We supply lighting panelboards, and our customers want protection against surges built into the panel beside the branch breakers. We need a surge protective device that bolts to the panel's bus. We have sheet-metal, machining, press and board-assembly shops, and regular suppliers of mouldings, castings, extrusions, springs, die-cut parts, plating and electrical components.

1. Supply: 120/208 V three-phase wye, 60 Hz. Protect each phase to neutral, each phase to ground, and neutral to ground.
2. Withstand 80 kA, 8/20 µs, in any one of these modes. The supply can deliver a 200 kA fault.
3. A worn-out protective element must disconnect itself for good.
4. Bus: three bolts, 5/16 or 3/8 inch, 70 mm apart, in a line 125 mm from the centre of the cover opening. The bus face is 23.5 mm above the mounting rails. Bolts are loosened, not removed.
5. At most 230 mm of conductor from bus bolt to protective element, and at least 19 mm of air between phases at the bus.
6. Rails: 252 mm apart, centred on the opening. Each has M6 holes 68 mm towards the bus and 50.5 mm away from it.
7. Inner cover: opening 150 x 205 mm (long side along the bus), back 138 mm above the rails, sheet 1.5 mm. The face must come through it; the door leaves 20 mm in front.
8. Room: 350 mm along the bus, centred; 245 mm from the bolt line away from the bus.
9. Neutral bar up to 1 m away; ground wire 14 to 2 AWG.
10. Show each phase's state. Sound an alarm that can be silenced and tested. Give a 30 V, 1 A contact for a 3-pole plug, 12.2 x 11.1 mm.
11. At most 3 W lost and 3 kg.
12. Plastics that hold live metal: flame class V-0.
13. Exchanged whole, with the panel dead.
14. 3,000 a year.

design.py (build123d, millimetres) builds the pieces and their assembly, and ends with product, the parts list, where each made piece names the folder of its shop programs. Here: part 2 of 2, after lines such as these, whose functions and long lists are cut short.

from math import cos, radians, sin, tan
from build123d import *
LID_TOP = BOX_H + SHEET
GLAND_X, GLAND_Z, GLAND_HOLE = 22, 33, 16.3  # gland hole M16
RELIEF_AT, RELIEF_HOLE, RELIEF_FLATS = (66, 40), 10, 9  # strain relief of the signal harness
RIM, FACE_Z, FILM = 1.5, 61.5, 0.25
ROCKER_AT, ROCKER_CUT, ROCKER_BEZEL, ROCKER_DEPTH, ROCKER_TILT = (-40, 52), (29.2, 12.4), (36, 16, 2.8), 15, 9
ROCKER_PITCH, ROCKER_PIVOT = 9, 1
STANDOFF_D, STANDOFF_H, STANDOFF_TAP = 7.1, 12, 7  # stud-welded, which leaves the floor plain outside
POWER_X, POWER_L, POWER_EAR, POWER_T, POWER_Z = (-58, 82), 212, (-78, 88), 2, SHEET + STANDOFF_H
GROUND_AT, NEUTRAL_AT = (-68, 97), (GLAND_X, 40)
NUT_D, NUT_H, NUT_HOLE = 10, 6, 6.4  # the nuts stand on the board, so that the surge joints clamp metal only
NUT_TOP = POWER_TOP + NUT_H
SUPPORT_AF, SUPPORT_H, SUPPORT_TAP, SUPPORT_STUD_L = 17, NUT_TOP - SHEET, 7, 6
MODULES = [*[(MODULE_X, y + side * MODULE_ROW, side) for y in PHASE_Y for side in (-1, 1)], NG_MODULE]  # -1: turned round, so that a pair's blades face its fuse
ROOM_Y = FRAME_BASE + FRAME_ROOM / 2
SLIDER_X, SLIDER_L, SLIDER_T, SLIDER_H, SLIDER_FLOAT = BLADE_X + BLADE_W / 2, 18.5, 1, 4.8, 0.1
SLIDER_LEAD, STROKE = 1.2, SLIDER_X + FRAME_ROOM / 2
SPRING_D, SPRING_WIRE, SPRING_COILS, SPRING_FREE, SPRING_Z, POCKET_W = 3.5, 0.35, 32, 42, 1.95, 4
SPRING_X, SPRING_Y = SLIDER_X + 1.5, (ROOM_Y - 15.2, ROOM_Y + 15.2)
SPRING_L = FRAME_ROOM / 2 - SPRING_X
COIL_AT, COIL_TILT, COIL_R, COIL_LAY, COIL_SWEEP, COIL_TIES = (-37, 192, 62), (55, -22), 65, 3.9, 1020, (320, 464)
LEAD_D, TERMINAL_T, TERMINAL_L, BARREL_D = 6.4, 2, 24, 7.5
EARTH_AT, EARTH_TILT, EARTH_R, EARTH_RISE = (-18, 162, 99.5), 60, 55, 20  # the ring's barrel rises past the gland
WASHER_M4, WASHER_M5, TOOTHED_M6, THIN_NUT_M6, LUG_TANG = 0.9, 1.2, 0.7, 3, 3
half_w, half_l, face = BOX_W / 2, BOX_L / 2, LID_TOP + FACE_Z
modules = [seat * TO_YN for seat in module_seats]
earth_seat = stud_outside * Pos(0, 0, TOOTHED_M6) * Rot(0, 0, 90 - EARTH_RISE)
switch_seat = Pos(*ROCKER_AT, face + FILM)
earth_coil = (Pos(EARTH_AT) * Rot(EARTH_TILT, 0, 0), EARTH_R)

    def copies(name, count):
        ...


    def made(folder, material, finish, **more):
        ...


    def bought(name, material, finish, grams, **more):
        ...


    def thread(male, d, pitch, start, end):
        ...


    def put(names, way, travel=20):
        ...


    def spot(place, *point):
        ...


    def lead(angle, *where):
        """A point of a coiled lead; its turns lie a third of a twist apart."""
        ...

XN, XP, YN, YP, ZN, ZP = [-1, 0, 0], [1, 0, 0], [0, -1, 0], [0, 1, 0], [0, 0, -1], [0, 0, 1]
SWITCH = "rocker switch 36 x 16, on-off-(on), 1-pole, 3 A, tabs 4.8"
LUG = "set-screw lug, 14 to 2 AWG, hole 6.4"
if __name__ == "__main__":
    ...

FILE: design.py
    numbers, sides = range(1, len(MODULES) + 1), [side for _, _, side in MODULES]
    tabs_z = face + FILM - ROCKER_DEPTH - 7
    turns, earth_turns = ([lead(angle, *where) for angle in range(COIL_TIES[0], COIL_TIES[0] + COIL_SWEEP, 12)] for where in ((), earth_coil))

    product = {
        "name": "Panelboard surge protective device, 120/208 V three-phase",
        "yearly": 3000,
        "pieces": {
            "Box": made("box", "aluminium 5052-H32", "aluminium"),
            "Lid": made("lid", "aluminium 5052-H32", "aluminium"),
            "Foot": made("foot", "galvanised steel DX51D", "zinc steel"),
            "Barrier": made("barrier", "PP V0", "#62665f plastic", flexible=True),
            "Phase tab": made("phase_tab", "copper ETP", "copper"),
            "Bushing": made("bushing", "PBT-GF30 V0", "black plastic"),
            "Housing": made("housing", "PC-ABS V0", "#2e2f2b plastic"),
            "Side cover": made("side_cover", "PC-ABS V0", "#2e2f2b plastic"),
            "Overlay": made("overlay", "polyester film", "#7db4ee plastic"),
            "Lens": made("lens", "PC", "clear"),
            "Liner": made("liner", "polyester film", "white plastic"),
            "Ground strap": made("ground_strap", "copper ETP", "tin"),
            "Power board": made("power_board", "FR4", "green"),
            "Monitor board": made("monitor_board", "FR4", "green"),
            "Frame": made("frame", "PBT-GF30 V0", "grey plastic", set=True),
            "Slider": made("slider", "PBT-GF30 V0", "black plastic"),  # carbon black, so that its flag stops the light barrier's infrared
            "Spring": made("spring", "stainless steel 304", "stainless steel"),
            "Blade": made("blade", "beryllium copper", "tin", flexible=True),
            "Case": made("case", "PBT-GF30 V0", "grey plastic"),
            "Varistor": bought("varistor, twin 34 mm discs, 150 V, 100 kA, 0.02 W", "ceramic ZnO varistor", "blue paint", 50),
            "Surge fuse": bought("surge fuse 22 x 58 with bolt-on tags, 600 V, passes 100 kA 8/20, breaks 200 kA", "ceramic and tinned copper", "white plastic", 65),
            "Tab support": bought("standoff insulator 20 high M5, 17 across flats, 600 V, flame class V-0", "BMC with steel inserts", "red plastic", 12,
                                  threads=[*thread(False, 5, 0.8, [0, 0, 1], [0, 0, SUPPORT_TAP]),
                                           *thread(False, 5, 0.8, [0, 0, SUPPORT_H], [0, 0, SUPPORT_H - SUPPORT_TAP])]),
            "Support stud": bought("weld stud M5 x 6, ISO 13918 PT, capacitor discharge", "aluminium 5052", "aluminium", 0.4,
                                   threads=thread(True, 5, 0.8, [0, 0, 0.8], [0, 0, SUPPORT_STUD_L])),
            "Trip sensor": bought("slotted optical switch ITR9608-F on a 2 mm spacer, 5 mA", "PC", "black plastic", 0.8),
            "Switch body": bought(SWITCH, "pa66", "black plastic", 6),
            "Rocker": bought(SWITCH, "pa66", "black plastic", 2),
            "Ground lug": bought(LUG, "aluminium", "tin", 6, threads=thread(False, 8, 1.25, [0, 13, 14], [0, 13, LUG_TANG])),
            "Lug screw": bought(LUG, "steel", "zinc steel", 3, threads=thread(True, 8, 1.25, [0, 0, 0], [0, 0, -13])),
            "Ground stud": {"bought": "ISO4017 M6x25"},
            "Stud washer": bought("serrated lock washer M6, DIN 6798 A", "spring steel", "zinc steel", 0.3),
            "Stud nut": {"bought": "ISO4035 M6"},
            "Ground nut": bought("nut M6 with captive toothed washer", "steel", "zinc steel", 3.5,
                                 threads=thread(False, 6, 1, [0, 0, 0], [0, 0, 6])),
            "Gland": bought("cable gland M16 x 1.5, nylon, tightened on 6.4 mm", "pa6", "black plastic", 6.4,
                            threads=thread(True, 16, 1.5, [0, 0, 0], [0, 0, -8])),
            "Gland nut": bought("locknut M16 x 1.5, nylon", "pa6", "black plastic", 1.3, threads=thread(False, 16, 1.5, [0, 0, 0], [0, 0, 5])),
            "Neutral terminal": bought("crimp ring terminal 6 AWG, M5", "copper", "tin", 5),
            "Earth terminal": bought("crimp ring terminal 6 AWG, M6", "copper", "tin", 5),
            "Cable tie": bought("cable tie 2.5 x 100, nylon", "pa66", "#efe9c8 plastic", 0.3, flexible=True),
            "Strain relief": bought("strain relief bushing for 1.6 sheet, hole 10 x 9, round cord 5", "pa6", "black plastic", 1),
            "End nut": {"bought": "CLINCH M4"},
            "Side nut": {"bought": "CLINCH M5"},
            "Board nut": bought("solder nut M5, 10 x 6, spigot 6.3", "brass", "tin", 3.3, threads=thread(False, 5, 0.8, [0, 0, NUT_H], [0, 0, -POWER_T])),
            "Standoff": bought("tapped weld stud M4, 7.1 x 12, capacitor discharge", "aluminium 5052", "aluminium", 1.1,
                               threads=thread(False, 4, 0.7, [0, 0, STANDOFF_H], [0, 0, STANDOFF_H - STANDOFF_TAP])),
            "Insert": {"bought": "INSERT M4x4"},
            **{name: bought("spring lock washer M4, DIN 127 B", "spring steel", "zinc steel", 0.2) for name in ("Foot washer", "Board washer")},
            "Lid washer": bought("spring lock washer M5, DIN 127 B", "spring steel", "zinc steel", 0.4),
            "Terminal washer": bought("conical spring washer M5, DIN 6796", "spring steel", "zinc steel", 0.7),
            **{name: {"bought": "ISO7045 M4x8"} for name in ("Foot screw", "Board screw")},
            "Terminal screw": {"bought": "ISO7045 M5x10"},
            "Lid screw": {"bought": "ISO7045 M5x8"},
            "Cover screw": bought("countersunk cross-recess screw ISO 7046 M4 x 10", "steel", "zinc steel", 1.1,
                                  threads=thread(True, 4, 0.7, [0, 0, -2.7], [0, 0, -10])),
            "Housing screw": {"bought": "TAPPING 4.2x13"},
            "Monitor screw": {"bought": "TAPPING 2.9x9.5"},
        },
        "bodies": {"box": ["Box-1"], "rocker": ["Rocker-1"], **{f"slider {n}": [f"Slider-{n}"] for n in numbers}},
        "joins": [
            *[[nut, "Box-1", "press"] for nut in copies("End nut", 8) + copies("Side nut", 4)],
            *[[name, "Box-1", "weld"] for name in copies("Standoff", 7) + copies("Support stud", 3)],
            *[[name, "Power board-1", "solder"] for name in (*copies("Board nut", 5), "Trip sensor-1")],
            *[[name, "Housing-1", "press"] for name in copies("Insert", 2)],
            ["Liner-1", "Box-1", "glue"], ["Overlay-1", "Housing-1", "glue"],
            ["Switch body-1", "Housing-1", "snap"], ["Strain relief-1", "Lid-1", "snap"],
            *[[f"{a}-{n}", f"{b}-{n}", how] for n in numbers for a, b, how in (
                ("Varistor", "Frame", "glue"), ("Frame", "Blade", "stake"), ("Blade", "Varistor", "solder"), ("Case", "Frame", "snap"))],
            *[[f"{name}-{n}", "Power board-1", "solder"] for n in numbers for name in ("Blade", "Varistor")],
        ],
        "joints": [
            {"name": "alarm", "type": "hinge", "on": "box", "moves": "rocker", "at": spot(switch_seat, 0, 0, ROCKER_PIVOT), "axis": YP,
             "range": [-ROCKER_TILT, ROCKER_TILT], "holds_by": ["Rocker-1", "Switch body-1"]},
            *[{"name": f"trip {n}", "type": "slide", "on": "box", "moves": f"slider {n}", "at": spot(place, SLIDER_X, ROOM_Y, 0), "axis": [-side, 0, 0],
               "range": [0, STROKE], "holds_by": [f"Blade-{n}", f"Slider-{n}"]} for n, place, side in zip(numbers, modules, sides)],
        ],
        "bends": [[f"Blade-{n}", f"Slider-{n}"] for n in numbers],
        "stops": [{"joint": f"trip {n}", "at": STROKE, "between": [f"Slider-{n}", f"Frame-{n}"]} for n in numbers],
        "springs": [{"copy": f"Spring-{2 * n - 1 + k}", "from": [f"slider {n}", spot(place, SPRING_X, y, SPRING_Z)],
                     "to": ["box", spot(place, SPRING_X + SPRING_L, y, SPRING_Z)]} for n, place in zip(numbers, modules) for k, y in enumerate(SPRING_Y)],
        "order": [
            *[{"group": f"module {n}", "steps": [
                {"put": [f"Frame-{n}"]}, put(f"Varistor-{n}", [0, side, 0]), put([f"Spring-{2 * n - 1}", f"Spring-{2 * n}"], [0, -side, 0]),
                put(f"Slider-{n}", [0, -side, 0]), put(f"Blade-{n}", [0, -side, 0])]} for n, side in zip(numbers, sides)],
            # The legs are soldered with the links still open. Only then is each link made, from the fuse's empty lane, its clip drawn and its case put on
            {"group": "power", "steps": [
                {"put": ["Power board-1"]}, put([*copies("Board nut", 5), "Trip sensor-1"], ZP),
                *[put(f"@module {n}", ZP, 60) for n in numbers], put(copies("Case", 7), ZP, 55)]},
            {"group": "face", "steps": [
                {"put": ["Housing-1"]}, put(copies("Insert", 2), XN), put(copies("Lens", 4), ZP), put("Overlay-1", ZP),
                put(["Switch body-1", "Rocker-1"], ZP, 30), put("Monitor board-1", ZN, 60), put(copies("Monitor screw", 4), ZN, 60)]},
            {"group": "top", "steps": [{"put": ["Lid-1"]}, put("Strain relief-1", ZP), put("@face", ZP, 40), put(copies("Housing screw", 4), ZN, 40)]},
            {"put": ["Box-1"]},
            put(copies("End nut", 8)[:4], YP, 5), put(copies("End nut", 8)[4:], YN, 5),
            put(copies("Side nut", 4)[:2], XP, 5), put(copies("Side nut", 4)[2:], XN, 5),
            put(copies("Standoff", 7) + copies("Support stud", 3), ZP, 80),  # welded through a template while the box is still flat
            put("Liner-1", ZP, 90), put(copies("Tab support", 3), ZP, 80), put("Gland-1", YP), put("Gland nut-1", YN, 10),
            put("@power", ZP, 90), put(copies("Board washer", 7), ZP, 70), put(copies("Board screw", 7), ZP, 70),
            {"put": ["Ground strap-1"], "path": [[0, -4, 0], [0, 0, 70]]}, put("Stud washer-1", YN, 4), put("Ground stud-1", YN, 28),
            put("Stud washer-2", YP, 30), put("Earth terminal-1", YP, 30), put("Stud nut-1", YP, 30), put(["Ground lug-1", "Lug screw-1"], YP, 30), put("Ground nut-1", YP, 30),
            put(copies("Surge fuse", 3), ZP, 70), put(copies("Bushing", 3), XN), put(copies("Phase tab", 3), XN, 60), put("Neutral terminal-1", ZP, 70),
            put(copies("Terminal washer", 8), ZP, 70), put(copies("Terminal screw", 8), ZP, 70),  # a comb gauge holds the forks on the bus pitch meanwhile
            {"put": copies("Cable tie", 4), "in_place": "tied"},
            put("@top", ZP, 40), put("Barrier-1", XN, 60), put(copies("Lid screw", 4)[:2], XN),
            put(copies("Lid washer", 2), XP), put(copies("Lid screw", 4)[2:], XP),
            put("Side cover-1", XN), put(copies("Cover screw", 2), XN),
            put("Foot-1", YN), put(copies("Foot washer", 4)[:2], YN), put(copies("Foot screw", 4)[:2], YN),
            put("Foot-2", YP, 8), put(copies("Foot washer", 4)[2:], YP, 8), put(copies("Foot screw", 4)[2:], YP, 14),
        ],
        "harnesses": [
            # The ring is crimped first, and the bare end is threaded out through the gland
            {"name": "Neutral lead", "after": "Neutral terminal-1",
             "ends": {"ring": {"on": "Board nut-4", "drawn": "Neutral terminal-1", "by": "ring M5", "fitted_in_place": True,
                               "at": [NEUTRAL_AT[0], NEUTRAL_AT[1] + TERMINAL_L, NUT_TOP + BARREL_D / 2], "out": YP},
                      "bar": {"by": "open", "at": turns[-1], "out": list((Vector(turns[-2]) - Vector(turns[-1])).normalized())}},
             "holds": {"gland": {"by": "Gland-1", "at": [GLAND_X, half_l + 15, GLAND_Z], "along": YP}},
             "runs": [["ring", 67, "gland"], {"via": ["gland", 0, [GLAND_X, half_l + 41, GLAND_Z], *turns[:-2], "bar"], "dressed": True}],
             "wires": [["N", "ring.1", "bar.1", "AWG6 white 600 V", 0.2]]},
            {"name": "Earth lead", "after": "Stud nut-1",
             "ends": {"ring": {"on": "Stud nut-1", "drawn": "Earth terminal-1", "by": "ring M6", "fitted_in_place": True,
                               "at": spot(earth_seat, 0, TERMINAL_L, BARREL_D / 2), "out": [cos(radians(EARTH_RISE)), 0, sin(radians(EARTH_RISE))]},
                      "bar": {"by": "open", "at": earth_turns[-1], "out": list((Vector(earth_turns[-2]) - Vector(earth_turns[-1])).normalized())}},
             "runs": [{"via": ["ring", 0, [3, 129, 45], *earth_turns[:-2], "bar"], "dressed": True}],
             "wires": [["G", "ring.1", "bar.1", "AWG6 green 600 V", 0.1]]},
            {"name": "Rocker", "after": "Monitor screw-4",
             "ends": {"plug": {"board": "Monitor board-1", "ref": "J2"},
                      "tabs": {"on": "Switch body-1", "by": "spade 4.8", "at": [*ROCKER_AT, tabs_z], "out": ZN,
                               "pins": {str(k + 2): [ROCKER_AT[0] + k * ROCKER_PITCH, ROCKER_AT[1], tabs_z] for k in (-1, 0, 1)}}},
             "runs": [["plug", 65, "tabs"]],
             "wires": [[net, f"plug.{k}", f"tabs.{k}", f"AWG22 {colour}", 0.05]
                       for k, net, colour in ((1, "HORN_GATE", "violet"), (2, "0V", "black"), (3, "TEST", "yellow"))]},
            # The lower plug's contacts go into their housing after threading. The slack lets the housing, and then the lid, be held clear to plug it
            {"name": "Signal", "after": "Strain relief-1",
             "ends": {"monitor": {"board": "Monitor board-1", "ref": "J1"}, "power": {"board": "Power board-1", "ref": "J6", "fitted_in_place": True}},
             "holds": {"relief": {"by": "Strain relief-1", "at": [*RELIEF_AT, LID_TOP], "along": ZP}},
             "runs": [{"via": ["monitor", 135, [35, 0, 95], [48, 38, 104], "relief", 175, [70, 22, 40], [72, -15, 42], [75, -48, 62], "power"], "cover": "sleeve"}],
             "wires": [[net, f"power.{k + 1}", f"monitor.{k + 1}", f"AWG22 {colour} 300 V", 0.17] for k, (net, colour) in enumerate(
                 (("0V", "black"), ("+12V", "red"), ("OK_C", "blue"), ("OK_B", "orange"), ("OK_N", "grey"), ("OK_A", "brown")))]},
        ],
        "show": [{"light": True, "seconds": 1.5}, {"move": {"alarm": ROCKER_TILT}, "seconds": 1}, {"move": {"alarm": -ROCKER_TILT}, "seconds": 1},
                 {"move": {"trip 1": STROKE}, "seconds": 0.6}, {"move": {"alarm": 0}, "seconds": 1}],
        # Open type, IP00; amps is an upper limit. The 200 kA are what the surge fuses break
        "spec": {"volts": 208, "amps": 0.1, "hz": 60, "ka": 200, "bil_kv": 6, "watts_lost": 2, "cooling": "AN", "ip": 0, "grams": 2550,
                 "mates": [["Gland-1", "gland M16"], ["Box-1", "gland hole M16", [GLAND_X, half_l, GLAND_Z], YP],
                           ["Ground lug-1", "lug M6"], ["Ground stud-1", "stud M6"],
                           *[[name, "bus fork 10"] for name in copies("Phase tab", 3)], *[[name, "panel rail foot"] for name in copies("Foot", 2)]],
                 "swap": {"pull": XP, "grip": "Housing-1", "release": "bus and foot bolts", "live": False, "tools": True}},
        "stands": False, "mounted": ["Foot-1", "Foot-2"], "part_of": "panelboard",  # the bus bolts hold the tabs too
    }
